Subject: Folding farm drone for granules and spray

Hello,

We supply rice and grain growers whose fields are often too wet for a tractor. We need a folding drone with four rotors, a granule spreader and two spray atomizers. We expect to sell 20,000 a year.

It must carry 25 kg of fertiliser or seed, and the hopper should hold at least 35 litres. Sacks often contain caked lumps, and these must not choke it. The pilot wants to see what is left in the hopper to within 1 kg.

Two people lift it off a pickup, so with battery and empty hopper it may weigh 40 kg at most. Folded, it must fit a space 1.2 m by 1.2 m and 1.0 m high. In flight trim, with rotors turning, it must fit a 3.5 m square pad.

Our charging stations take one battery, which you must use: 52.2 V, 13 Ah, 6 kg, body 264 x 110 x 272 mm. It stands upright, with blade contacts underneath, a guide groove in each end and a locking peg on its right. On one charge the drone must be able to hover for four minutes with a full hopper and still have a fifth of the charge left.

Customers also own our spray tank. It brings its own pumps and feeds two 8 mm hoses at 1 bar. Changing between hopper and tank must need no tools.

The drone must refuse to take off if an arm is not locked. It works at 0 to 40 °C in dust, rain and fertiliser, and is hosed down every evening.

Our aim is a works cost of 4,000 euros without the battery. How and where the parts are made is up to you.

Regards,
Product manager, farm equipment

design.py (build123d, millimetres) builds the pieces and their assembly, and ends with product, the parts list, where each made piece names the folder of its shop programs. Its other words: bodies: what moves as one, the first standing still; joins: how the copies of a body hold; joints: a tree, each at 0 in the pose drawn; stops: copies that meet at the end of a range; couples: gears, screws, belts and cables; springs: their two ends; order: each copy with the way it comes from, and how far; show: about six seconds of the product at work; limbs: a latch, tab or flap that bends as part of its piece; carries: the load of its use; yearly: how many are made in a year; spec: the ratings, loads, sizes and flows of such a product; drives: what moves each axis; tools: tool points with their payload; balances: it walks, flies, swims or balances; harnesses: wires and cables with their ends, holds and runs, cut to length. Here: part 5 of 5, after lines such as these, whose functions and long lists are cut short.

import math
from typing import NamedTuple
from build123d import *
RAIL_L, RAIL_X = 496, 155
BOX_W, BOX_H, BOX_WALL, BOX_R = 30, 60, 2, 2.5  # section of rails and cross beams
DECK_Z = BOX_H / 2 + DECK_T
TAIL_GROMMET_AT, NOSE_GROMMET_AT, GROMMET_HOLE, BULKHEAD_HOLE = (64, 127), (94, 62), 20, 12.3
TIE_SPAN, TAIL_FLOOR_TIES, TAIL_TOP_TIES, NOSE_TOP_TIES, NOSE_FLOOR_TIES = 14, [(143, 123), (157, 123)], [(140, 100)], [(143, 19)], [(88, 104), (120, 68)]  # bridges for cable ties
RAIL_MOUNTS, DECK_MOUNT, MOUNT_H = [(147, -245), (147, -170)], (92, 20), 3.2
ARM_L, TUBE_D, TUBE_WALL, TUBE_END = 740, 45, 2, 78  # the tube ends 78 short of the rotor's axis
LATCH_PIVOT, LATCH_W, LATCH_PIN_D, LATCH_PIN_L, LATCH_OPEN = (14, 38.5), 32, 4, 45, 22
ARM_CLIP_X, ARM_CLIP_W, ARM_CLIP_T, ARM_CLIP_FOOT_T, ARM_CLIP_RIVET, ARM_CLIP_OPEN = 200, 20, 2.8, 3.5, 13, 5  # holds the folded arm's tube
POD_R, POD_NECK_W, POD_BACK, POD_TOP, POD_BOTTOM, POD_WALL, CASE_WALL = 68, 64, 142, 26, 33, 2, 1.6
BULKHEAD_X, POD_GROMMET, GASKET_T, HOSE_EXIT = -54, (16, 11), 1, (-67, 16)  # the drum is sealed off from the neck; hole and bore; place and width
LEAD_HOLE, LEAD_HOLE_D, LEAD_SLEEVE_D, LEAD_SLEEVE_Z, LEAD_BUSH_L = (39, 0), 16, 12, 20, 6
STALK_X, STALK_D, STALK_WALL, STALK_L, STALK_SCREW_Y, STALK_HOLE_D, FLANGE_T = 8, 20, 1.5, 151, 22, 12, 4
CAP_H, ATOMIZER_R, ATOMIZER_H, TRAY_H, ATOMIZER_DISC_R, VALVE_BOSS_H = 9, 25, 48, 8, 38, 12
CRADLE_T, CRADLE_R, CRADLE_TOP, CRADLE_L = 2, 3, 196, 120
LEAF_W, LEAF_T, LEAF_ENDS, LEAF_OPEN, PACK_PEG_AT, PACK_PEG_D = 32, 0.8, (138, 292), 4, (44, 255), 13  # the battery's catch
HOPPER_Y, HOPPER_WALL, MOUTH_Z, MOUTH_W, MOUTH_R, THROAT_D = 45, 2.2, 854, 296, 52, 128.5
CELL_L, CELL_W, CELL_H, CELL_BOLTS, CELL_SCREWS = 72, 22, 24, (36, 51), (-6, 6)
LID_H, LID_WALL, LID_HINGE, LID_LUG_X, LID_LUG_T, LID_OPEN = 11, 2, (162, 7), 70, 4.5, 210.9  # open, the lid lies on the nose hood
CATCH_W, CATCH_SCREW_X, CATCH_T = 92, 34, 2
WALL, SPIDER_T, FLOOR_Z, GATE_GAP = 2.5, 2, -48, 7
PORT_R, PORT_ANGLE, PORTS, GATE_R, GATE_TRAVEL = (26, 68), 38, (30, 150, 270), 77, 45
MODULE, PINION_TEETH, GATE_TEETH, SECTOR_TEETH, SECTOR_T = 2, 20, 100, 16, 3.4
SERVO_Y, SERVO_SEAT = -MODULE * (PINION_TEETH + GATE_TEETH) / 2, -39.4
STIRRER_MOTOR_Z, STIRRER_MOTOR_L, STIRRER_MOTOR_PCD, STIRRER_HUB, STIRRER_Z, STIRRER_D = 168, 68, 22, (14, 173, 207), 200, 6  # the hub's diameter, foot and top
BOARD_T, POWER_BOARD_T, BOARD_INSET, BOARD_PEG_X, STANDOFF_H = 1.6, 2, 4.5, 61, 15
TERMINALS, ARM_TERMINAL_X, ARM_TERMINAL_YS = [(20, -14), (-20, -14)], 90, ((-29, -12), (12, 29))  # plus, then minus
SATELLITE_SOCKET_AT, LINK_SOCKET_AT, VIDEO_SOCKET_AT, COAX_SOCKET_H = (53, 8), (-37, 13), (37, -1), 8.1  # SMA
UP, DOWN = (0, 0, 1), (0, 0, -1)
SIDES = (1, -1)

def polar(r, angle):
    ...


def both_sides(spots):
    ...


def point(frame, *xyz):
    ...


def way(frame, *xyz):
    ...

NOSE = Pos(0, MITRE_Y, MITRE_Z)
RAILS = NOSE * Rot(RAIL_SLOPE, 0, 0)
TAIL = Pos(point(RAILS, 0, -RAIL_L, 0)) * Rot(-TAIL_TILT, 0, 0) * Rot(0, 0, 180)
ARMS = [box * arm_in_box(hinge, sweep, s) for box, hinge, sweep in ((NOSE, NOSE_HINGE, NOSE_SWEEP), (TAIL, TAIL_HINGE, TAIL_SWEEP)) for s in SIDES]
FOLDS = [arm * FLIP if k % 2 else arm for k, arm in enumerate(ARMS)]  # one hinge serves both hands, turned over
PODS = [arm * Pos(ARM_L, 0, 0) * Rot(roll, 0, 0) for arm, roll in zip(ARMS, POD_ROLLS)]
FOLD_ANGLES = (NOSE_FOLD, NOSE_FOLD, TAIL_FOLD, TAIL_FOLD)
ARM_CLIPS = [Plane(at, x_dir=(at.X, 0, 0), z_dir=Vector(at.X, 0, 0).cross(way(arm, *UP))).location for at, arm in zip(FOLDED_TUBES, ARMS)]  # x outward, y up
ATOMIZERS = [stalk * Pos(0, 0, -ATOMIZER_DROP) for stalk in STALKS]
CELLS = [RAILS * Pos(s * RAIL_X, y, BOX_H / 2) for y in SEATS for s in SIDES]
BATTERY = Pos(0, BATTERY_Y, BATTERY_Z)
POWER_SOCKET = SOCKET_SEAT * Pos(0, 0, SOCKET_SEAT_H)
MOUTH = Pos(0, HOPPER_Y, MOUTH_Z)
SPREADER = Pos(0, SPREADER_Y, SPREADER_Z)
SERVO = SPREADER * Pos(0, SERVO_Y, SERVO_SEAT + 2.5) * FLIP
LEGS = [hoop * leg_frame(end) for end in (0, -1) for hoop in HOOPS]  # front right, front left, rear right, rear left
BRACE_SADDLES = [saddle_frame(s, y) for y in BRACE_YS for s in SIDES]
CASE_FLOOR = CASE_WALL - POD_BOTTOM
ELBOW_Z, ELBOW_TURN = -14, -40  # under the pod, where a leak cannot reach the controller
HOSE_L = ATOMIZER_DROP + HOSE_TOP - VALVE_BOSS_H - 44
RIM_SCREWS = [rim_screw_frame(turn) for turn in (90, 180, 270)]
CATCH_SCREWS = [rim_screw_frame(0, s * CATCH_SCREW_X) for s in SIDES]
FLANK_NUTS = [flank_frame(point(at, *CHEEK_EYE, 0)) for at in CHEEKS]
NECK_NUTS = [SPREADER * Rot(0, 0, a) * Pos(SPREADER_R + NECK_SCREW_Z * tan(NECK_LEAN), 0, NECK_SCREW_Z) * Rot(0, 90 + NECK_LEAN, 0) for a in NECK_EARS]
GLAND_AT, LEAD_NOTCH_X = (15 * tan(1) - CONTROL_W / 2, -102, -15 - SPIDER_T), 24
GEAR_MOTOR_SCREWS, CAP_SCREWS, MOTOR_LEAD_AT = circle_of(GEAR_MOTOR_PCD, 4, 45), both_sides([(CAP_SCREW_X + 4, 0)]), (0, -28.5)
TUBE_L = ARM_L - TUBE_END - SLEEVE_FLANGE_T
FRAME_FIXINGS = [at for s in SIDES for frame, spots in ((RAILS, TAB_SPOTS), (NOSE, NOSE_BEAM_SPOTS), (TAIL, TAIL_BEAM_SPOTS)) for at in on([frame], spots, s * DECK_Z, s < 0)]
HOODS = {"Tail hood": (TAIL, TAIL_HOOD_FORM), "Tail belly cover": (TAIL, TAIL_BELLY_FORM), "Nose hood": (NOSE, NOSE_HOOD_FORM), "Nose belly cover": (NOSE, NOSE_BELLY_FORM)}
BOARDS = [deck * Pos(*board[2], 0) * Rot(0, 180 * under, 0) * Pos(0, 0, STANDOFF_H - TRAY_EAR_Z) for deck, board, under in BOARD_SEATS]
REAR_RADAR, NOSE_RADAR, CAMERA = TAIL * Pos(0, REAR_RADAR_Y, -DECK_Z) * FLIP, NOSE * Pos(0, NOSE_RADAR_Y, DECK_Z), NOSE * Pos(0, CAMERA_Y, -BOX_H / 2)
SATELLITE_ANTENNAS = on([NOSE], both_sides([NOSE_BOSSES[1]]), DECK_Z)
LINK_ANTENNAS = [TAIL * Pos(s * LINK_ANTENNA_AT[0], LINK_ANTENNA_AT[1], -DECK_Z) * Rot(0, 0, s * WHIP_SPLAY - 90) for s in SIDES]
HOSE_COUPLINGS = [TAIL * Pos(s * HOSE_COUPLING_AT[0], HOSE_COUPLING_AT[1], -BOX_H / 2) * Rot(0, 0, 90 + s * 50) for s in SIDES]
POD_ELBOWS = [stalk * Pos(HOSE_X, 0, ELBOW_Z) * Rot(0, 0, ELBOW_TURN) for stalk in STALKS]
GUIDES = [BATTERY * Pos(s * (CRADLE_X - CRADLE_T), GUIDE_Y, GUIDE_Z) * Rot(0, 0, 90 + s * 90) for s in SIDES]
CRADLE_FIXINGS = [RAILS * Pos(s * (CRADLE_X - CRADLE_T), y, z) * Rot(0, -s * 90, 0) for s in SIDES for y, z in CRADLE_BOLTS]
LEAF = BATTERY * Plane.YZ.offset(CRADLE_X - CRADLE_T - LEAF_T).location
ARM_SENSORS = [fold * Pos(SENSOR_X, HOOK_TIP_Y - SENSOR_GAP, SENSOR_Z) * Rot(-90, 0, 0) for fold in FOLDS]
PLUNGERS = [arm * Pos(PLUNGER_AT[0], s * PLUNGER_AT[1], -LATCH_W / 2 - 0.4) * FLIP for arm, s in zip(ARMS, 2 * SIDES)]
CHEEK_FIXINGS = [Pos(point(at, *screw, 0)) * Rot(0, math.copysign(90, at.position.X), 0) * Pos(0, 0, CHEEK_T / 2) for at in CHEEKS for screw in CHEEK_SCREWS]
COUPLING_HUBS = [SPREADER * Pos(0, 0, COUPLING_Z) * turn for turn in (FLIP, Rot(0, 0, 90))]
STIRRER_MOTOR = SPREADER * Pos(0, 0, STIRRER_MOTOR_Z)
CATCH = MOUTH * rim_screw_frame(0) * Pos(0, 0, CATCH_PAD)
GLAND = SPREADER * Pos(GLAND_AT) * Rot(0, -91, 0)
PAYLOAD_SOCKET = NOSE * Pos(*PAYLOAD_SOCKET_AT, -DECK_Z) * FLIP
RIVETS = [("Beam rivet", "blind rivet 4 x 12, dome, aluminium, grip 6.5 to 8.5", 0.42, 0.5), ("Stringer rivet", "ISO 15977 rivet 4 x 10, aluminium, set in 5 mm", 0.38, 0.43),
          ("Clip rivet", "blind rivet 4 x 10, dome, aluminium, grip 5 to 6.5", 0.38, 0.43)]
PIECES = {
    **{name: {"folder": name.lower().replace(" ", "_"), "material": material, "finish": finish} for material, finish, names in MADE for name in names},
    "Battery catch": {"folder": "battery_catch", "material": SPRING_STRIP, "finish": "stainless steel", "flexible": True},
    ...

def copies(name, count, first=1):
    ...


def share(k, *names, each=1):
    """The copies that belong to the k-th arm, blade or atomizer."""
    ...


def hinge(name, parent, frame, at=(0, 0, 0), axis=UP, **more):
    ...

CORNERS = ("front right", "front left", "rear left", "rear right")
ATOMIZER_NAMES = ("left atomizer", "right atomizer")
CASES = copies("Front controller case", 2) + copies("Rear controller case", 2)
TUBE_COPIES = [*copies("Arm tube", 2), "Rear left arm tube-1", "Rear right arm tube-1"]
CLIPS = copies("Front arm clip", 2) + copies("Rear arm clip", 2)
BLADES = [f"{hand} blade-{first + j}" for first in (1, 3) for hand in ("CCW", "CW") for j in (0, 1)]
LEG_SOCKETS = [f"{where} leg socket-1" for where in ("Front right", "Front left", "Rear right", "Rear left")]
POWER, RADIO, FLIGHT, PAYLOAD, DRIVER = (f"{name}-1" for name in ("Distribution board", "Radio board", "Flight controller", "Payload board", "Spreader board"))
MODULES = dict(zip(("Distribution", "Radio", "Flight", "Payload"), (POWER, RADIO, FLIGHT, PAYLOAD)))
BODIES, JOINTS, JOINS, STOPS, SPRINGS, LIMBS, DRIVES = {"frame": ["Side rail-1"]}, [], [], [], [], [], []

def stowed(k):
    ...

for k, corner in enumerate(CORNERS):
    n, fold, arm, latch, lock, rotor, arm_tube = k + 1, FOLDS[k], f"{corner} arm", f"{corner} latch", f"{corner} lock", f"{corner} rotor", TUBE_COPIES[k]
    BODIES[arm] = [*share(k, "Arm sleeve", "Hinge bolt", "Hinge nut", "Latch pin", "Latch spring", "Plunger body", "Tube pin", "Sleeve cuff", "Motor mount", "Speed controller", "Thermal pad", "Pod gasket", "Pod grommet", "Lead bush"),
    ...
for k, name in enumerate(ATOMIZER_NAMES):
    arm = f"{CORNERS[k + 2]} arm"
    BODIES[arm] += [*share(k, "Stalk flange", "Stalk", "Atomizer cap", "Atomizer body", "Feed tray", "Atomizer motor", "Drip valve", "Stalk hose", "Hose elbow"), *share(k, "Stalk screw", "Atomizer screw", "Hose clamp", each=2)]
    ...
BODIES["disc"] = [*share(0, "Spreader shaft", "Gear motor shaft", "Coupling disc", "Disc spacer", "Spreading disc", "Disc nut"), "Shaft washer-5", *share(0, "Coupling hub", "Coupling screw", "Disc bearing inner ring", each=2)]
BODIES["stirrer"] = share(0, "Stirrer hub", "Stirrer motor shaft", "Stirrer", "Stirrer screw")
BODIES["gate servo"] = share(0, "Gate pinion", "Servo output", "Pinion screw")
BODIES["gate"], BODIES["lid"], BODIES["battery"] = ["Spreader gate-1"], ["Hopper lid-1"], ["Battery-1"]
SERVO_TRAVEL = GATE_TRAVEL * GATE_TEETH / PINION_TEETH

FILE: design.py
JOINTS += [hinge("disc", "frame", SPREADER), hinge("stirrer", "frame", STIRRER_MOTOR), hinge("gate servo", "frame", SPREADER, (0, SERVO_Y, 0), range=[0, SERVO_TRAVEL]), hinge("gate", "frame", SPREADER, axis=DOWN, range=[0, GATE_TRAVEL]),
           hinge("lid", "frame", MOUTH, (0, *LID_HINGE), (-1, 0, 0), range=[0, LID_OPEN], after={"lid catch": 8}, holds_by="hand"),
           {"name": "battery", "type": "slide", "on": "frame", "moves": "battery", "at": BATTERY.position, "axis": UP, "range": [0, 300], "comes_out": True, "after": {"battery catch": LEAF_OPEN}, "holds_by": "hand"}]
STOPS += [{"joint": "lid", "at": 0, "between": ["Hopper lid-1", "Hopper rim-1"]}, {"joint": "lid", "at": LID_OPEN, "between": ["Hopper lid-1", "Nose hood-1"]}, {"joint": "battery", "at": 0, "between": ["Battery-1", "Battery cradle-1"]}]
DRIVES += [{"joint": "disc", "by": ["Gear motor-1", "Gear motor shaft-1"], "rated": 1.2, "peak": 2, "speed": 7800}, {"joint": "gate servo", "by": ["Servo case-1", "Servo output-1"], "rated": 0.6, "peak": 1.6, "speed": 400},
           {"joint": "stirrer", "by": ["Stirrer motor-1", "Stirrer motor shaft-1"], "rated": 1.5, "peak": 3, "speed": 120}]
JOINS += [*([part, "Spreader housing-1", "press"] for part in ("Shaft seal-1", *copies("Disc bearing outer ring", 2))), *([pin, "Hopper rim-1", "press"] for pin in copies("Lid pin", 2)),
          *([f"Tie mount-{k + 1}", f"Side rail-{k % 2 + 1}" if k < 4 else "Nose top deck-1", "glue"] for k in range(6)),
          ["Hopper screen-1", "Hopper rim-1", "rests"], *([nut, "Hopper-1", "crimp"] for nut in copies("Hopper nut", 7)), *([f"Grommet-{k + 1}", ("Tail floor deck-1", "Nose top deck-1")[k // 2], "snap"] for k in range(4))]
JOINS += [["Stirrer-1", "Stirrer hub-1", "weld"]]  # a 2 mm TIG fillet round the wire's tail
FRAME_NUT_HOSTS = dict(zip(copies("Frame nut", 24), 2 * (4 * copies("Side rail", 2) + 2 * ["Cross beam-1"] + 2 * ["Cross beam-2"])))
JOINS += [*([nut, host, "press"] for nut, host in FRAME_NUT_HOSTS.items()), *([nut, "Tail floor deck-1", "press"] for nut in copies("Leg nut", 2)), *([f"Cradle nut-{k + 1}", f"Side rail-{k // 2 + 1}", "press"] for k in range(4)),
          *([nut, f"{deck} deck-1", "press"] for k, deck in enumerate(("Tail top", "Tail top", "Tail floor", "Nose top", "Nose floor")) for nut in share(k, "Hood nut", each=2))]
JOINS += [*([rivet, host, "stake"] for name, host in (("Beam rivet", "Cross beam-1"), ("Stringer rivet", "Nose floor deck-1")) for rivet in copies(name, 4)),
          *([rivet, part, "stake"] for k, rail in enumerate((1, 2, 2, 1)) for rivet in share(k, "Clip rivet", each=2) for part in (CLIPS[k], f"Side rail-{rail}"))]
# Every screw in a metal thread is set with thread-locker; only those of the rotors and the latches are listed, as glue
JOINS += [[screw, f"{host}-{k + 1}", "glue"] for k in range(4) for name, each, host in (("Shaft screw", 1, "Motor shaft"), ("Hub screw", 4, "Motor bell"), ("Stop screw", 2, "Arm root"), ("Plunger body", 1, "Arm sleeve")) for screw in share(k, name, each=each)]


def put(what, frame=Location(), side=UP, travel=40):
    return {"put": [what] if isinstance(what, str) else what, "from": way(frame, *side), "travel": travel}


def group(name, first, *steps):
    return {"group": name, "steps": [{"put": [first]}, *steps]}


def clinched(nut, fixing, open_end):
    """A nut that is brought in on a horn, through the section's open end."""
    return {"put": [nut], "path": [way(fixing, 0, 0, -12), open_end * 70]}


def section_with_nuts(host, open_end, *more):
    return group(host.lower().replace("-", " "), host, *(clinched(nut, at, open_end(at)) for (nut, its), at in zip(FRAME_NUT_HOSTS.items(), FRAME_FIXINGS) if its == host), *more)


def rail_end(fixing):
    return way(RAILS, 0, math.copysign(1, fixing.position.Y), 0)


def beam_end(fixing):
    return Vector(math.copysign(1, fixing.position.X), 0, 0)


OUT, IN = (1, 0, 0), (-1, 0, 0)
ORDER = [
    {"put": ["Nose floor deck-1"]}, put(copies("Hood nut", 2, 9), NOSE),
    *(step for k in (0, 1) for step in (
        section_with_nuts(f"Side rail-{k + 1}", rail_end, *(clinched(nut, at, rail_end(at)) for nut, at in zip(share(k, "Cradle nut", each=2), CRADLE_FIXINGS[2 * k :]))), put(f"@side rail {k + 1}", RAILS))),
    put("Tail floor deck-1", TAIL, DOWN), put(copies("Leg nut", 2) + copies("Hood nut", 2, 5), TAIL, UP, 20), put(copies("Grommet", 2), TAIL), put(copies("Tank coupling", 2), TAIL),
    put(copies("Bulkhead nut", 2), TAIL, DOWN), put("Payload socket-1", NOSE, DOWN), put("Bulkhead nut-4", NOSE),
    section_with_nuts("Cross beam-1", beam_end), put("@cross beam 1", NOSE), section_with_nuts("Cross beam-2", beam_end), put("@cross beam 2", TAIL),
    put(copies("Frame bolt", 8, 11), RAILS, DOWN), put(copies("Frame bolt", 2, 19), NOSE, DOWN), put(copies("Frame bolt", 2, 21), TAIL, DOWN),
    put(copies("Nose stringer", 2), NOSE, DOWN), *(put(share(0, name, f"{name} mandrel", each=4), NOSE, DOWN) for name, *_ in RIVETS[:2]), put(copies("Nose pillar", 2), NOSE), put(copies("Post screw", 2, 7), NOSE, DOWN),
    *(put(what, at, OUT) for k, at in enumerate(ARM_CLIPS) for what in (CLIPS[k], share(k, "Clip rivet", "Clip rivet mandrel", each=2))),
    *(step for k, fold in enumerate(FOLDS) for step in (
        group(f"root {k + 1}", f"Arm root-{k + 1}", put(f"Hinge bush-{2 * k + 1}", fold), put(f"Hinge bush-{2 * k + 2}", fold, DOWN), put(share(k, "Stop screw", each=2), fold, OUT),
              put(f"Arm sensor-{k + 1}", ARM_SENSORS[k], DOWN, 15), put(f"Sensor nut-{k + 1}", ARM_SENSORS[k])), put(f"@root {k + 1}", ARMS[k], UP, 80))),
    group("nose top", "Nose top deck-1", put(copies("Hood nut", 2, 7), NOSE, DOWN), put(copies("Grommet", 2, 3), NOSE), put("Nose radar-1", NOSE), put(copies("Sensor screw", 2, 3), NOSE, DOWN)), put("@nose top", NOSE),
    group("tail top", "Tail top deck-1", put(copies("Hood nut", 4) + copies("Knee post", 2), TAIL, DOWN), put(copies("Post screw", 4), TAIL)), put("@tail top", TAIL, UP, 80), put("Socket seat-1", TAIL),
    put(copies("Frame bolt", 8), RAILS), put(copies("Frame bolt", 2, 9) + copies("Post screw", 2, 5), NOSE), put(copies("Socket seat bolt", 2), TAIL),
    put(copies("Upper root screw", 6), NOSE), put(copies("Satellite antenna", 2), NOSE), put(copies("Upper root screw", 8, 7), TAIL), put(copies("Lower root screw", 2), NOSE, DOWN), put(copies("Lower root screw", 6, 3), TAIL, DOWN),
    group("cradle", "Battery cradle-1", put(copies("Battery guide", 2), travel=200), *(put(share(k, "Guide screw", each=2), GUIDES[k], IN) for k in (0, 1))), put("@cradle", side=DOWN, travel=100),
    put("Battery catch-1", side=IN), *(put(share(k, "Cradle bolt", each=2), CRADLE_FIXINGS[2 * k]) for k in (0, 1)),
    put("Battery socket-1"), put(copies("Socket screw", 2)),
    put(copies("Load cell", 4), RAILS), put(copies("Load cell bolt", 8), RAILS, DOWN, 75), put(copies("Hopper seat", 4), RAILS), put(copies("Seat screw", 8), RAILS, UP, 60), put(copies("Tie mount", 6)),
    *(put(what, CHEEK_FIXINGS[2 * k]) for k in range(4) for what in (share(k, "Seat cheek"), share(k, "Cheek screw", each=2))),
    group("gear", "Gear brace-1", put("Gear brace-2"),
          *(put(f"{name}-{k + 1}", at, DOWN) for name in ("Tube insert", "Brace saddle") for k, at in enumerate(BRACE_SADDLES)), put("Landing hoop-1", side=OUT), put("Landing hoop-2", side=IN),
          *(put(f"{name}-{k + 1}", at, DOWN, 50) for name in ("Brace cap", "Brace screw") for k, at in enumerate(BRACE_SADDLES)),
          *(step for k, leg in enumerate(LEGS) for step in (put(LEG_SOCKETS[k], leg, DOWN, 50), put(f"Leg pin-{k + 1}", leg, OUT)))),
    put("@gear", side=DOWN, travel=60), put(copies("Front leg screw", 4), NOSE, DOWN, 22), put(copies("Rear leg screw", 4), TAIL, DOWN, 22),
    put(copies("Link antenna", 2), TAIL, DOWN, 15), *({"put": [nut], "path": [way(TAIL, 0, 0, 15), way(TAIL, 50 * s, -50, 0)]} for nut, s in zip(copies("Antenna nut", 2), SIDES)),
    put("Rear radar-1", TAIL, DOWN), put(copies("Sensor screw", 2), TAIL), put("Camera-1", NOSE), put(copies("Sensor screw", 2, 5), NOSE, DOWN),
]
BOARD_SCREWS = [copies("Board screw", count, first) for count, first in ((4, 1), (2, 5), (4, 7), (4, 11))]
for k, (at, (use, board), feet) in enumerate(zip(BOARDS, MODULES.items(), (copies("Standoff", 4), copies("Standoff", 4, 5), copies("Gel mount", 4), copies("Standoff", 4, 9)))):
    if board == FLIGHT:
        JOINS += [["Barometer vent-1", board, "glue"]]
        closing = [put(copies("Flight controller screw", 4), at), put("Barometer vent-1", at)]
    else:
        JOINS += [[f"{use} potting-1", part, "glue"] for part in (board, f"{use} tray-1")]
        closing = [{"put": [f"{use} potting-1"], "in_place": "poured"}]
    ORDER += [put(feet, at, UP, 20), group(f"{use} module", f"{use} tray-1", put(board, at), *closing), put(f"@{use} module", at), put(BOARD_SCREWS[k], at, UP, 20)]
    if board == RADIO:
        JOINS += [["Radio pad-1", "Heat plate-1", "glue"]]
        ORDER += [group("heat plate", "Heat plate-1", put("Radio pad-1", at, DOWN)), put("@heat plate", at), put(copies("Heat plate screw", 2), at, UP, 20)]
for k, (fold, pod) in enumerate(zip(FOLDS, PODS)):
    n, lower, upper = k + 1, 2 * k, 2 * k + 1
    rings = ("Motor bearing outer ring", "Motor bearing inner ring")
    ORDER += [
        group(f"arm {n}", f"Arm sleeve-{n}", put(TUBE_COPIES[k], fold, OUT, 80), put(f"Tube pin-{n}", fold, (0, -1, 0)), put(f"Sleeve cuff-{n}", fold, OUT, TUBE_L)),
        put(f"@arm {n}", fold, OUT), put(f"Hinge bolt-{n}", ARMS[k], UP, 100), put(f"Hinge nut-{n}", ARMS[k], DOWN, 15),
        put(f"Latch spring-{n}", fold, (0, 1, 0)), put(f"Arm latch-{n}", fold, (0, 1, 0)), put(f"Latch pin-{n}", fold, UP, 55), put(share(k, "Plunger body", "Plunger pin"), PLUNGERS[k]),
        group(f"controller {n}", CASES[k], put(f"Thermal pad-{n}", pod), put(f"Speed controller-{n}", pod), put(share(k, "Controller screw", each=4), pod), put(f"Pod gasket-{n}", pod)),
        put(f"@controller {n}", pod, DOWN), put(f"Pod grommet-{n}", pod)]
    if k > 1:
        a = k - 2
        ORDER += [
            group(f"atomizer {a + 1}", f"Atomizer body-{a + 1}", put(share(a, "Atomizer motor", "Atomizer shaft"), pod, UP, 70), put(share(a, "Atomizer screw", each=2), pod, DOWN),
                  *(put(share(a, name), pod, DOWN) for name in ("Feed tray", "Atomizer disc", "Atomizer nut")), *(put(share(a, name), pod) for name in ("Drip valve", "Atomizer cap", "Stalk", "Stalk flange", "Stalk hose")),
                  put(f"Hose clamp-{2 * a + 2}", pod, UP, HOSE_L), put(f"Hose clamp-{2 * a + 1}", pod), put(f"Hose elbow-{a + 1}", pod)),
            put(f"@atomizer {a + 1}", pod, DOWN), put(share(a, "Stalk screw", each=2), pod, DOWN)]
    ORDER += [
        group(f"motor {n}", f"Motor base-{n}", put(share(lower, *rings), pod, DOWN), put(f"Motor spacer-{n}", pod), put(share(upper, *rings), pod), put(f"Motor stator-{n}", pod),
              group(f"bell {n}", f"Motor bell-{n}", put(f"Magnet ring-{n}", pod, DOWN), put(f"Motor shaft-{n}", pod, UP, 70)), put(f"@bell {n}", pod, UP, 60),
              put(f"Shaft washer-{n}", pod, DOWN), put(f"Shaft screw-{n}", pod, DOWN), put(f"Lead bush-{n}", pod, DOWN), put(f"Motor mount-{n}", pod, DOWN), put(share(k, "Motor screw", each=4), pod, DOWN)),
        put(f"@motor {n}", pod), put(share(k, "Pod screw", each=6), pod, DOWN)]
HOOD_STANDOFFS = [copies("Long standoff", 2) + copies("Middle standoff", 2), copies("Middle standoff", 2, 3), copies("Long standoff", 2, 3), copies("Short standoff", 2)]
for k, ((name, (box, hood)), feet, travel) in enumerate(zip(HOODS.items(), HOOD_STANDOFFS, (200, 140, 140, 60))):
    ORDER += [put(what, box, (0, 0, hood.side), far) for what, far in ((feet, 20), (f"{name}-1", travel), (copies("Hood screw", 2, 2 * k + 3) if k else copies("Hood screw", 4), 30))]
rings = ("Disc bearing outer ring", "Disc bearing inner ring")
ORDER += [
    group("hopper", "Hopper-1", *(put(nut, at) for nut, at in zip(copies("Hopper nut", 7), FLANK_NUTS + NECK_NUTS)),
          group("spreader", "Spreader housing-1", put(share(0, *rings)), put("Shaft seal-1"), put("Disc spacer-1", side=DOWN, travel=60), put(share(1, *rings), side=DOWN),
                put(["Servo case-1", "Servo output-1"], travel=60), put("Spreader board-1"), put(copies("Control box screw", 6), travel=50), put("Cable gland-1", GLAND),
                {"put": ["Bulkhead nut-3"], "path": [way(GLAND, 0, 0, -8), [0, 0, 40]]},
                put("Spreader gate-1", side=DOWN, travel=60), put("Gate pinion-1", side=DOWN), put("Pinion screw-1", side=DOWN),
                group("disc shaft", "Spreader shaft-1", put("Coupling hub-1"), put("Coupling screw-1", COUPLING_HUBS[0], OUT)), put("@disc shaft", travel=140), put("Coupling disc-1"),
                {"group": "disc drive", "steps": [
                    {"put": ["Gear motor-1", "Gear motor shaft-1"]}, put("Coupling hub-2", side=DOWN), put("Coupling screw-2", COUPLING_HUBS[1], OUT), put("Spreader spider-1", side=DOWN), put(copies("Gear motor screw", 4), side=DOWN, travel=60),
                    group("cone", "Motor cone-1", put(["Stirrer motor-1", "Stirrer motor shaft-1"], side=DOWN, travel=200), put(copies("Stirrer motor screw", 4)),
                          group("stirrer", "Stirrer hub-1", put("Stirrer-1", side=(0, 1, 0))), put("@stirrer"), put("Stirrer screw-1", side=OUT)),
                    put("@cone", travel=90), put(copies("Cone screw", 2))]},
                put("@disc drive", travel=60), put("Spreader guard-1", side=DOWN, travel=90), put(copies("Spreader bolt", 3), side=DOWN, travel=80),
                *(put(part, side=DOWN) for part in ("Spreading disc-1", "Shaft washer-5", "Disc nut-1"))),
          put("@spreader", side=DOWN, travel=220), *(put(screw, at) for screw, at in zip(copies("Thumb screw", 3, 5), NECK_NUTS)), put("Hopper rim-1"), put("Lid catch-1", CATCH),
          *(step for k, (screw, at) in enumerate(zip(copies("Rim screw", 3) + copies("Catch screw", 2), RIM_SCREWS + CATCH_SCREWS)) for step in (put(screw, at), put(f"Rim nut-{k + 1}", at, DOWN))),
          put("Hopper screen-1"), {"put": ["Hopper lid-1"], "path": [[0, 1.5, 0], [0, 0, 40]]}, put("Lid pin-1", side=OUT), put("Lid pin-2", side=IN)),
    put("@hopper", travel=620), *(put(screw, at) for screw, at in zip(copies("Thumb screw", 4), FLANK_NUTS))]
for k, pod in enumerate(PODS):
    n, washers = k + 1, share(k, "Blade washer", each=4)
    ORDER += [group(f"rotor {n}", f"Blade plate-{2 * n - 1}", put(f"Hub spacer-{n}", pod), put(washers[::2], pod), put(BLADES[2 * k : 2 * n], pod), put(washers[1::2], pod), put(f"Blade plate-{2 * n}", pod),
                    put(share(k, "Blade bolt", each=2), pod), put(share(k, "Blade nut", each=2), pod, DOWN)),
              put(f"@rotor {n}", pod), put(share(k, "Hub screw", each=4), pod)]
ORDER += [put("Battery-1", travel=300)]


def spin(turns):
    """Diagonal rotors turn the same way."""
    return {**{f"{corner} rotor": SIDES[k % 2] * 360 * turns for k, corner in enumerate(CORNERS)}, "disc": 360 * turns, "stirrer": 45 * turns, **{name: 720 * turns for name in ATOMIZER_NAMES}}


SHOW = [
    {"move": {"lid catch": 8, "gate servo": SERVO_TRAVEL}, "seconds": 0.4}, {"move": {"lid": 100}, "seconds": 0.8}, {"move": {"lid": 0}, "seconds": 0.7}, {"move": {"lid catch": 0}, "seconds": 0.2},
    {"move": {**spin(1), "gate servo": 0}, "seconds": 1.2, "steady": True}, {"move": spin(4), "seconds": 2.4, "steady": True},
    {"move": {joint: value + spin(4).get(joint, 0) for k in range(4) for joint, value in stowed(k).items()}, "seconds": 1},
    {"move": {f"{corner} {part}": angle for corner in CORNERS for part, angle in (("latch", LATCH_OPEN), ("clip", ARM_CLIP_OPEN))}, "seconds": 0.3},
    *({"move": {f"{CORNERS[k]} arm": FOLD_ANGLES[k] for k in pair}, "seconds": 1} for pair in ((2, 3), (0, 1))),  # the rear arms fold first
    {"move": {f"{corner} {part}": 0 for corner in CORNERS for part in ("latch", "clip")}, "seconds": 0.3},
]


# ---- Wiring ----

def plug(board, ref, **more):
    return {"board": board, "ref": ref, **more}


def end(copy, by, frame, at, out, row=None, **more):
    return {"on": copy, "by": by, "at": point(frame, *at), "out": way(frame, *out), **({"row": way(frame, *row)} if row else {}), **more}


def coax(board, frame, at):
    return end(board, "SMA", frame, (*at, BOARD_T + COAX_SOCKET_H), UP, keyed="length")


def hold(frame, at, along, **how):
    return {**how, "at": point(frame, *at), "along": way(frame, *along)}


def via(frame, *spots, side=1):
    return [point(frame, side * x, y, z) for x, y, z in spots]


def tied(deck, bridge, side, off, aside=0.0):
    """To a bridge of a deck, so far off its inner face."""
    box, face = deck.split()
    return hold(NOSE if box == "Nose" else TAIL, (side * (bridge[0] + aside), bridge[1], (BOX_H / 2 - off) * (1 if face == "top" else -1)), FORE, tie=f"{deck} deck-1")


def in_rail(lane, side, rise=1):
    return via(RAILS, *((RAIL_X + lane, y, rise * z) for y, z in ((-440, 0), (-320, 0), (-90, 8))), (RAIL_X - LANE, -20, rise * 17), side=side)


def pin_to_pin(size, *lines, ends=("a", "b")):
    """lines: net, colour, amps"""
    return [[net, f"{ends[0]}.{pin}", f"{ends[1]}.{pin}", f"{size} {colour}", amps] for pin, (net, colour, amps) in enumerate(lines, 1)]


def harness(name, after, a, b, run, cover=None, holds=None, **what):
    return {"name": name, "after": after, "ends": {"a": a, "b": b}, "holds": holds or {}, "runs": [{"via": ["a", *run, "b"], **({"cover": cover} if cover else {})}], **what}


def ready_made(kind, d, *lines):
    return [{"kind": kind, "d": d, "from": "a", "to": "b", **({"cores": [[net, str(pin), str(pin), colour, amps] for pin, (net, colour, amps) in enumerate(lines, 1)]} if lines else {})}]


def supply(net, amps):
    return (net, "red", amps), ("GND", "black", amps)


def slack(k, phase):
    """Coiled loosely in the arm's tube; folding draws it out."""
    return via(ARMS[k], *((20 + 43 * step, *polar(13, phase + 90 * step * SIDES[k % 2])) for step in range(14)))


BUS, FORE, AFT = (("CANH", "yellow", 0.05), ("CANL", "green", 0.05)), (0, 1, 0), (0, -1, 0)
ARM_AMPS, PHASE_AMPS = 50, 60  # at a rotor's rated 12 N m, which turns it at 1800 rpm; hovering loaded takes 30 and 39
BOARDS_IN, LANE, POLES = BOARD_SCREWS[-1][-1], 6, (("VBAT", "red"), ("GND", "black"))

HARNESSES = [harness(f"Battery {net}", BOARDS_IN, end("Battery socket-1", "lead", POWER_SOCKET, (-x, -15, 11), AFT), plug(POWER, ref, by="ring M8", mm2=50, amps=250, out=way(TAIL, *FORE)), [190, *via(TAIL, (x, 165, 58), (x, 208, 22))],
                     wires=pin_to_pin("50 mm2 silicone", (net, colour, 4 * ARM_AMPS))) for (net, colour), ref, (x, _) in zip(POLES, ("J1", "J2"), TERMINALS)]
HARNESSES += [harness("Battery data", BOARDS_IN, end("Battery socket-1", "lead", POWER_SOCKET, (0, -15, 11), AFT, OUT), plug(POWER, "J20", keyed="length"), [85], "twisted",
                      wires=pin_to_pin("AWG26", ("SCL", "white", 0.01), ("SDA", "blue", 0.01), ("GND", "black", 0.01)))]


def lug(board, number, frame, *out):
    return plug(board, f"J{number}", by="ring M4", mm2=10, amps=85, out=way(frame, *out))


for k, (corner, pod, fold) in enumerate(zip(CORNERS, PODS, FOLDS)):
    n, name, controller, front, s = k + 1, corner.capitalize(), f"Speed controller-{k + 1}", k < 2, SIDES[k % 2]
    t = -s if front else s  # the side in the tail's frame
    holds = {"y1": hold(TAIL, (t * 134, 145, -18), (t, -0.7, -0.2)) if front else hold(TAIL, (t * 152, 172, -15), (t * 0.3, -1, 0)), "tail": tied("Tail floor", TAIL_FLOOR_TIES[not front], t, 6),
             "seal": hold(pod, (BULKHEAD_X, 0, 0), OUT, by=f"Pod grommet-{n}"), "y2": hold(pod, (BULKHEAD_X + 7, 0, 0), OUT)}  # the wires are bedded in sealant where they pass the grommet
    if front:
        holds["nose"] = tied("Nose top", NOSE_TOP_TIES[0], s, 8, 6.5)
        way_out = [675, *via(TAIL, (148, 60, -16), (149, 14, -12), side=t), *in_rail(-LANE, s), "nose", 835, *via(NOSE, (151, 38, 19), (155, 58, 12), side=s), *via(fold, (-4, -2, 0))]
    else:
        way_out = [895, *via(TAIL, (178, 84, -18), (208, 88, -13), side=t)]
    HARNESSES += [{
        "name": f"{name} arm", "after": f"Pod grommet-{n}", "holds": holds,
        "ends": {"VBAT": lug(POWER, 3 + 2 * k, TAIL, t, 0, 0), "GND": lug(POWER, 4 + 2 * k, TAIL, t, -0.3, 0), "bus": plug(POWER, f"J{11 + k}", keyed="length"),
                 "pod VBAT": lug(controller, 1, pod, *IN), "pod GND": lug(controller, 2, pod, -1, -0.3, 0), "signal": plug(controller, "J6")},
        "runs": [["VBAT", 31 if front else 53, "y1"], ["GND", 32 if front else 56, "y1"], {"via": ["bus", 125, *via(TAIL, (95, 176 if front else 203, 22), side=t), "y1"], "cover": "twisted"},
                 {"via": ["y1", 27 if front else 53, "tail", *way_out, *slack(k, 270), "seal", 7, "y2"], "cover": "braid"}, ["y2", 33, "pod VBAT"], ["y2", 36, "pod GND"], {"via": ["y2", 45, "signal"], "cover": "twisted"}],
        "wires": [*([net, f"{net}.1", f"pod {net}.1", f"6 mm2 silicone {colour}", ARM_AMPS] for net, colour in POLES), *pin_to_pin("AWG26", *BUS, (f"PWM{n}>PWM", "white", 0.01), ("GND", "black", 0.05), ends=("bus", "signal"))]},
        *(harness(f"{name} motor {phase}", f"Pod grommet-{n}", lug(controller, 4 + j, pod, *AFT),
                  end(f"Motor stator-{n}", "bullet", pod, (LEAD_HOLE[0] + 6.5 * j, 0, LEAD_SLEEVE_Z - 1), (0.35 * j - 0.2, -1, -0.4), mm2=10, amps=100), [90 - 4 * j, *via(pod, (16 + 19 * j, -44 + 3 * abs(j), 1 - 2 * j))],
                  wires=pin_to_pin("AWG8 silicone", (phase, colour, PHASE_AMPS))) for j, phase, colour in zip((-1, 0, 1), "UVW", ("blue", "yellow", "red")))]

    if front:
        inlet, run, tie = plug(FLIGHT, f"J{4 + k}"), [120, *via(fold, (-24, 5, 17)), *via(NOSE, (104, 78, -10), side=s), "tie", 120, *via(NOSE, (82, 128, -5), (66, 134, 24), side=s)], tied("Nose floor", NOSE_FLOOR_TIES[0], s, 1.6, 3)
    else:
        inlet, run, tie = plug(POWER, f"J{16 + k}", keyed="length"), [130, *via(fold, (-24, 5, 17)), *via(TAIL, (160, 74, 16), side=s), "tie", 125, *via(TAIL, (100, 142, 24), side=s)], tied("Tail top", TAIL_TOP_TIES[0], s, 1.6, 4.6)
    HARNESSES += [harness(f"{name} arm sensor", BOARDS_IN, end(f"Arm sensor-{n}", "lead", ARM_SENSORS[k], (0, 0, -18), DOWN), inlet, run, holds={"tie": tie},
                          cables=ready_made("3x0.14 cable", 2.8, ("V_SENSORS", "brown", 0.01), (f"{corner.split()[1].upper()}_ARM", "black", 0.01), ("GND", "blue", 0.01)))]

    holds = {} if front else {f"rail {j + 1}": hold(RAILS, (s * x, y, BOX_H / 2 + MOUNT_H + 1.8), FORE, tie=f"Tie mount-{2 * j + k - 1}") for j, (x, y) in enumerate(RAIL_MOUNTS)}
    holds["deck"] = hold(NOSE, (s * DECK_MOUNT[0], DECK_MOUNT[1] + (1.8 if front else -1.8), DECK_Z + MOUNT_H + 1.8), OUT, tie=f"Tie mount-{5 + k % 2}")
    run = [130, *via(NOSE, (135, 0, 42), side=s), "deck", 160, *via(NOSE, (62, 18, 60), (40, 28, 92), side=s)] if front else [62, "rail 1", 76, "rail 2", 230, *via(RAILS, (141, -120, 35), (141, -50, 36), side=s), "deck", 160, *via(NOSE, (40, 12, 56), (16, 26, 92), side=s)]
    HARNESSES += [harness(f"Load cell {n}", BOARDS_IN, end(f"Load cell-{n}", "lead", CELLS[k], (-7 * s, CELL_L - 14, 12), FORE), plug(PAYLOAD, f"J{4 + k}", keyed="length"), run, holds=holds,
                          cables=ready_made("4x0.14 screened cable", 3.4, *supply("+3V3", 0.01), (f"CELL{n}P", "green", 0), (f"CELL{n}N", "white", 0)))]

for k, s in enumerate(SIDES):
    n, pod, hand, other = k + 1, PODS[k + 2], ("Left", "Right")[k], ("Right", "Left")[k]
    HARNESSES += [
        harness(f"{hand} atomizer", f"@atomizer {n}", end(f"Atomizer motor-{n}", "lead", ATOMIZERS[k], (0, 0, WALL + 30), UP, OUT), plug(f"Speed controller-{k + 3}", "J7"), [190, "floor", 75, *via(pod, (STALK_X, 0, -12))],
                holds={"floor": hold(pod, (STALK_X, 3.5, CASE_FLOOR - 1), UP, by="glue", on=CASES[k + 2])},  # the hole is potted
                wires=pin_to_pin("AWG24", *supply("V_ATOMIZER", 1.35), ("ATOMIZER", "white", 0.01))),
        harness(f"{hand} hose", f"Stalk screw-{2 * n}", end(f"Tank coupling-{n}", "fitting", HOSE_COUPLINGS[k], (-16, 0, 20), IN), end(f"Hose elbow-{n}", "fitting", POD_ELBOWS[k], (-16, 0, 0), IN),
                [1020, *via(TAIL, (175, 86, -4), (208, 88, 4), side=s), *slack(k + 2, 90), *via(pod, (-100, 11, 6), (-TUBE_END, 11, -10), (HOSE_EXIT[0], 12, -30), (-40, 15, -46), (STALK_X, 18, ELBOW_Z - POD_BOTTOM))],
                cables=ready_made("PU hose", 8)),
        harness(f"{hand} link antenna", BOARDS_IN, end(f"Link antenna-{n}", "lead", LINK_ANTENNAS[k], (0, 0, 12), UP), coax(RADIO, BOARDS[1], both_sides([LINK_SOCKET_AT])[k]),
                [140, *via(TAIL, (198, 41, 2), (174, 46, 12), (156, 51, 18), (146, 74, 24), side=s), "tie", 190, *via(TAIL, (100, 124, 20), (TAIL_GROMMET_AT[0] + 3, TAIL_GROMMET_AT[1] + 2, -30), (62, 134, -62), side=s)],
                holds={"tie": tied("Tail top", TAIL_TOP_TIES[0], s, 0.8, -3.8)}, cables=ready_made("coax", 1.4)),
        harness(f"{other} satellite antenna", BOARDS_IN, end(f"Satellite antenna-{n}", "lead", SATELLITE_ANTENNAS[k], (0, 8, 5), FORE), coax(FLIGHT, BOARDS[2], both_sides([SATELLITE_SOCKET_AT])[k]),
                [55, "tape", 150, *via(NOSE, (112, 135, 32), (70, 158, 24), side=s)], holds={"tape": hold(NOSE, (s * 126, 92, DECK_Z + 0.8), FORE, by="tape", on="Nose top deck-1")}, cables=ready_made("coax", 1.4))]


def trunk(side):
    return ["tail", 700, *via(TAIL, (147, 55, 14), (149, 14, 10), side=-side), *in_rail(LANE, side, -1), *via(NOSE, (152, 38, -17), (138, 51, -22), side=side), "nose"]


def trunk_ties(side, off, aside):
    return {"tail": tied("Tail top", TAIL_TOP_TIES[0], -side, off + aside / 2, -aside), "nose": tied("Nose floor", NOSE_FLOOR_TIES[1], side, off, aside)}


PAYLOAD_AMPS, PAYLOAD_BUS = 4, [(f"LOAD_{net}", colour, amps) for net, colour, amps in BUS]
SPREADER_LINES = (*supply("V_PAYLOAD", PAYLOAD_AMPS), *PAYLOAD_BUS)
SEALED_CONTACT = {"mm2": 0.34, "amps": 3}  # JST JWPF, with AWG22
HARNESSES += [
    harness("Flight trunk", BOARDS_IN, plug(POWER, "J15"), plug(FLIGHT, "J1"), [115, *via(TAIL, (95, 136, 26)), *trunk(-1), 165, *via(NOSE, (-100, 104, -8), (-60, 122, 30))], "braid", trunk_ties(-1, 3, 0),
            wires=pin_to_pin("AWG26", *supply("V_FLIGHT", 0.6), *BUS, *((f"PWM{n}", colour, 0.01) for n, colour in enumerate(("white", "blue", "grey", "violet"), 1)))),
    harness("Payload trunk", BOARDS_IN, plug(POWER, "J16", keyed="length", **SEALED_CONTACT), plug(PAYLOAD, "J1", keyed="length", **SEALED_CONTACT), [115, *via(TAIL, (-95, 136, 26)), *trunk(1), 210, *via(NOSE, (106, 84, -8), (*NOSE_GROMMET_AT, 30), (78, 54, 92))], "braid", trunk_ties(1, 2.6, 0),
            wires=[[net, f"a.{pin}", f"b.{far}", f"AWG22 {colour}", amps] for pin, far, (net, colour, amps) in zip((1, 2, 3, 4), (1, 2, 5, 6), 2 * supply("V_PAYLOAD", PAYLOAD_AMPS / 2))]),
    harness("Video", BOARDS_IN, coax(RADIO, BOARDS[1], VIDEO_SOCKET_AT), end("Camera-1", "lead", CAMERA, (40, -10, 30), AFT),
            [195, *via(TAIL, (56, 124, -64), (TAIL_GROMMET_AT[0] - 2, TAIL_GROMMET_AT[1] - 2, -30), (100, 122, 16), side=-1), *trunk(1), 180, *via(NOSE, (108, 125, -14), (80, 175, 2))], holds=trunk_ties(1, 1, 4), cables=ready_made("coax", 1.4)),
    harness("Radio", BOARDS_IN, plug(POWER, "J17", keyed="length"), plug(RADIO, "J1", keyed="length"), [200, *via(TAIL, (58, 135, 20), (TAIL_GROMMET_AT[0] - 2, TAIL_GROMMET_AT[1] - 2, -30), (48, 121, -82))], "twisted",
            wires=pin_to_pin("AWG24", *supply("V_RADIO", 0.9), *BUS)),
    harness("Rear radar", BOARDS_IN, end("Rear radar-1", "lead", REAR_RADAR, (0, 12, 38), FORE, OUT), plug(RADIO, "J2", keyed="length"), [70], "twisted", wires=pin_to_pin("AWG26", *supply("V_RADIO", 0.35), *BUS)),
    harness("Payload bus", BOARDS_IN, plug(PAYLOAD, "J2"), plug(FLIGHT, "J8", keyed="length"), [175, *via(NOSE, (60, 84, 88), (64, 110, 58), (46, 123, 34))], "twisted", wires=pin_to_pin("AWG26", *supply("V_SCALES", 0.05), *PAYLOAD_BUS)),
    harness("Nose radar", BOARDS_IN, end("Nose radar-1", "lead", NOSE_RADAR, (0, 13, 7), FORE, OUT), plug(FLIGHT, "J2", keyed="length"), [100], "twisted", wires=pin_to_pin("AWG26", *supply("V_RADAR", 0.85), *BUS)),
    harness("Camera", BOARDS_IN, end("Camera-1", "lead", CAMERA, (-24, 0, 38), UP, OUT), plug(FLIGHT, "J3"), [120], "twisted", wires=pin_to_pin("AWG26", *supply("V_CAMERA", 0.85))),
    harness("Payload socket", BOARDS_IN, end("Payload socket-1", "lead", PAYLOAD_SOCKET, (0, 0, -8), DOWN, OUT), plug(PAYLOAD, "J3", **SEALED_CONTACT), [185, *via(NOSE, (*NOSE_GROMMET_AT, 30), (76, 60, 92), side=-1)], "twisted",
            wires=[[net, f"a.{pin % 4 + 1}", f"b.{pin + 1}", f"AWG22 {colour}", amps] for pin, (net, colour, amps) in enumerate((*supply("V_PAYLOAD", PAYLOAD_AMPS / 2), *PAYLOAD_BUS, *supply("V_PAYLOAD", PAYLOAD_AMPS / 2)))]),
    {"name": "Spreader", "after": "Bulkhead nut-3",
     "ends": {"a": end("Payload socket-1", "M12 4", PAYLOAD_SOCKET, (0, 0, 14), UP, after="@hopper"), "b": hold(GLAND, (0, 0, -22), DOWN, by="strip"), "board": plug(DRIVER, "J1", fitted_in_place=True)},
     "holds": {"gland": hold(GLAND, (0, 0, 9), DOWN, by="Cable gland-1")},
     "runs": [["a", 612, [-96, 305, 400], [-112, 150, 265], [-130, -10, 185], "gland", 31, "b"], {"via": ["b", 130, *via(SPREADER, (0, -103, -20), (24, -116, -14), (50, -126, -7)), "board"], "cover": "twisted"}],
     "cables": ready_made("4x0.5 screened cable", 6.4, *SPREADER_LINES), "wires": pin_to_pin("0.5 mm2", *SPREADER_LINES, ends=("b", "board"))},
    {"name": "Gear motor", "after": "Pinion screw-1",
     "ends": {"a": end("Gear motor-1", "lead", SPREADER, (0, -6, 81), UP, OUT), "stirrer": end("Stirrer motor-1", "lead", STIRRER_MOTOR, (0, -14, 4 - STIRRER_MOTOR_L), AFT, OUT), "b": plug(DRIVER, "J2", fitted_in_place=True)},
     "holds": {"y": hold(SPREADER, (0, -26, 70), DOWN), "spoke": hold(SPREADER, (0, -57, -SPIDER_T - 2.4), AFT, tie="Spreader spider-1"),
               "wall": hold(SPREADER, (LEAD_NOTCH_X, -90.5, -10), AFT, by="glue", on="Spreader housing-1")},  # the hole is potted against the granules
     "runs": [["a", 42, *via(SPREADER, (0, -16, 91)), "y", 105, *via(SPREADER, (*MOTOR_LEAD_AT, 0)), "spoke", 46, "wall", 70, *via(SPREADER, (36, -126, -7)), "b"], ["stirrer", 42, "y"]],
     "wires": [*pin_to_pin("AWG22 silicone", *supply("V_PAYLOAD", 3.6), ("SPEED", "blue", 0.01), ("TACHO", "yellow", 0.01)),
               ["V_STIRRER", "stirrer.1", "b.5", "AWG24 silicone orange", 1], ["GND", "stirrer.2", "b.6", "AWG24 silicone brown", 1]]},
    harness("Servo", "Control box screw-6", end("Servo case-1", "lead", SERVO, (10.1, 0, -22), OUT, FORE), plug(DRIVER, "J3"), [40], wires=pin_to_pin("AWG24", ("GATE", "white", 0.01), *supply("+7V4", 1))),
]

product = {
    "name": "Folding farm quadcopter with granule spreader",
    "yearly": 20000,
    "pieces": PIECES,
    "bodies": BODIES,
    "joins": JOINS,
    "joints": JOINTS,
    "stops": STOPS,
    "springs": SPRINGS,
    "couples": [{"follows": "gate", "drive": "gate servo", "ratio": PINION_TEETH / GATE_TEETH, "between": ["Spreader gate-1", "Gate pinion-1"]}],
    "limbs": [*LIMBS, {"name": "lid catch", "of": "Lid catch-1", "box": [[-20, 11, -3], [20, 45, 3]], "at": point(CATCH, 0, 11, CATCH_T / 2), "axis": [1, 0, 0], "range": [0, 8]},
              {"name": "battery catch", "of": "Battery catch-1", "box": [[0, CRADLE_TOP, -1], [CRADLE_L, LEAF_ENDS[1] + 1, 2]], "at": point(LEAF, PACK_PEG_AT[0], CRADLE_TOP, LEAF_T / 2), "axis": [0, 1, 0], "range": [0, LEAF_OPEN]}],
    "drives": DRIVES,
    "tools": [{"on": "Hopper-1", "at": [0, HOPPER_Y, 520], "payload_kg": 25}],
    "balances": True,
    "carries": [{"on": ["Hopper-1"], "newtons": 250}],
    # VBAT, 52.2 V, 120 A hovering and 200 A at the rotors' rating: battery (its button is the main switch; the remote stops the motors) > socket > distribution board > four arm harnesses > speed controllers > motors.
    #   Each speed controller measures its phases, and holds them to 60 A, or 100 A for seconds.
    # V_ATOMIZER, 52.2 V, fused 2 A on each rear speed controller > atomizer motor.
    # V_PAYLOAD, 52.2 V, fused 5 A: distribution board > payload trunk > payload board > payload socket > spreader board > gear motor; from there +7V4 > gate servo, and V_STIRRER, 7.4 V > stirrer motor.
    # From converters on the distribution board: +12V > rear arm sensors; V_RADIO, 12 V > radio board > rear radar.
    # V_FLIGHT, 52.2 V, fused 2 A > flight trunk > flight controller, whose processor either of two converters feeds;
    #   from there 12 V > nose radar, camera, front arm sensors, payload board (+3V3 > load cells).
    # Each rotor is commanded on a PWM line of its own. The aircraft's CAN bus, at 250 kbit/s, carries the radio's commands, the radars, and the reports of rotors and battery; scales and spreader have a second bus.
    "harnesses": HARNESSES,
    "order": ORDER,
    "show": SHOW,
    # With battery and empty hopper; the power is that of hovering loaded. The water is followed from the pods on, as the pumps belong to the spray tank
    "spec": {"grams": 32000, "volts": 52.2, "watts": 6300,
             "flows": [{"of": "water", "bar": 1, "in": point(fitting, -12, 0, 0), "out": point(atomizer, 6.5, 0, 1 - TRAY_H), "bore": 3} for fitting, atomizer in zip(POD_ELBOWS, ATOMIZERS)]},
}
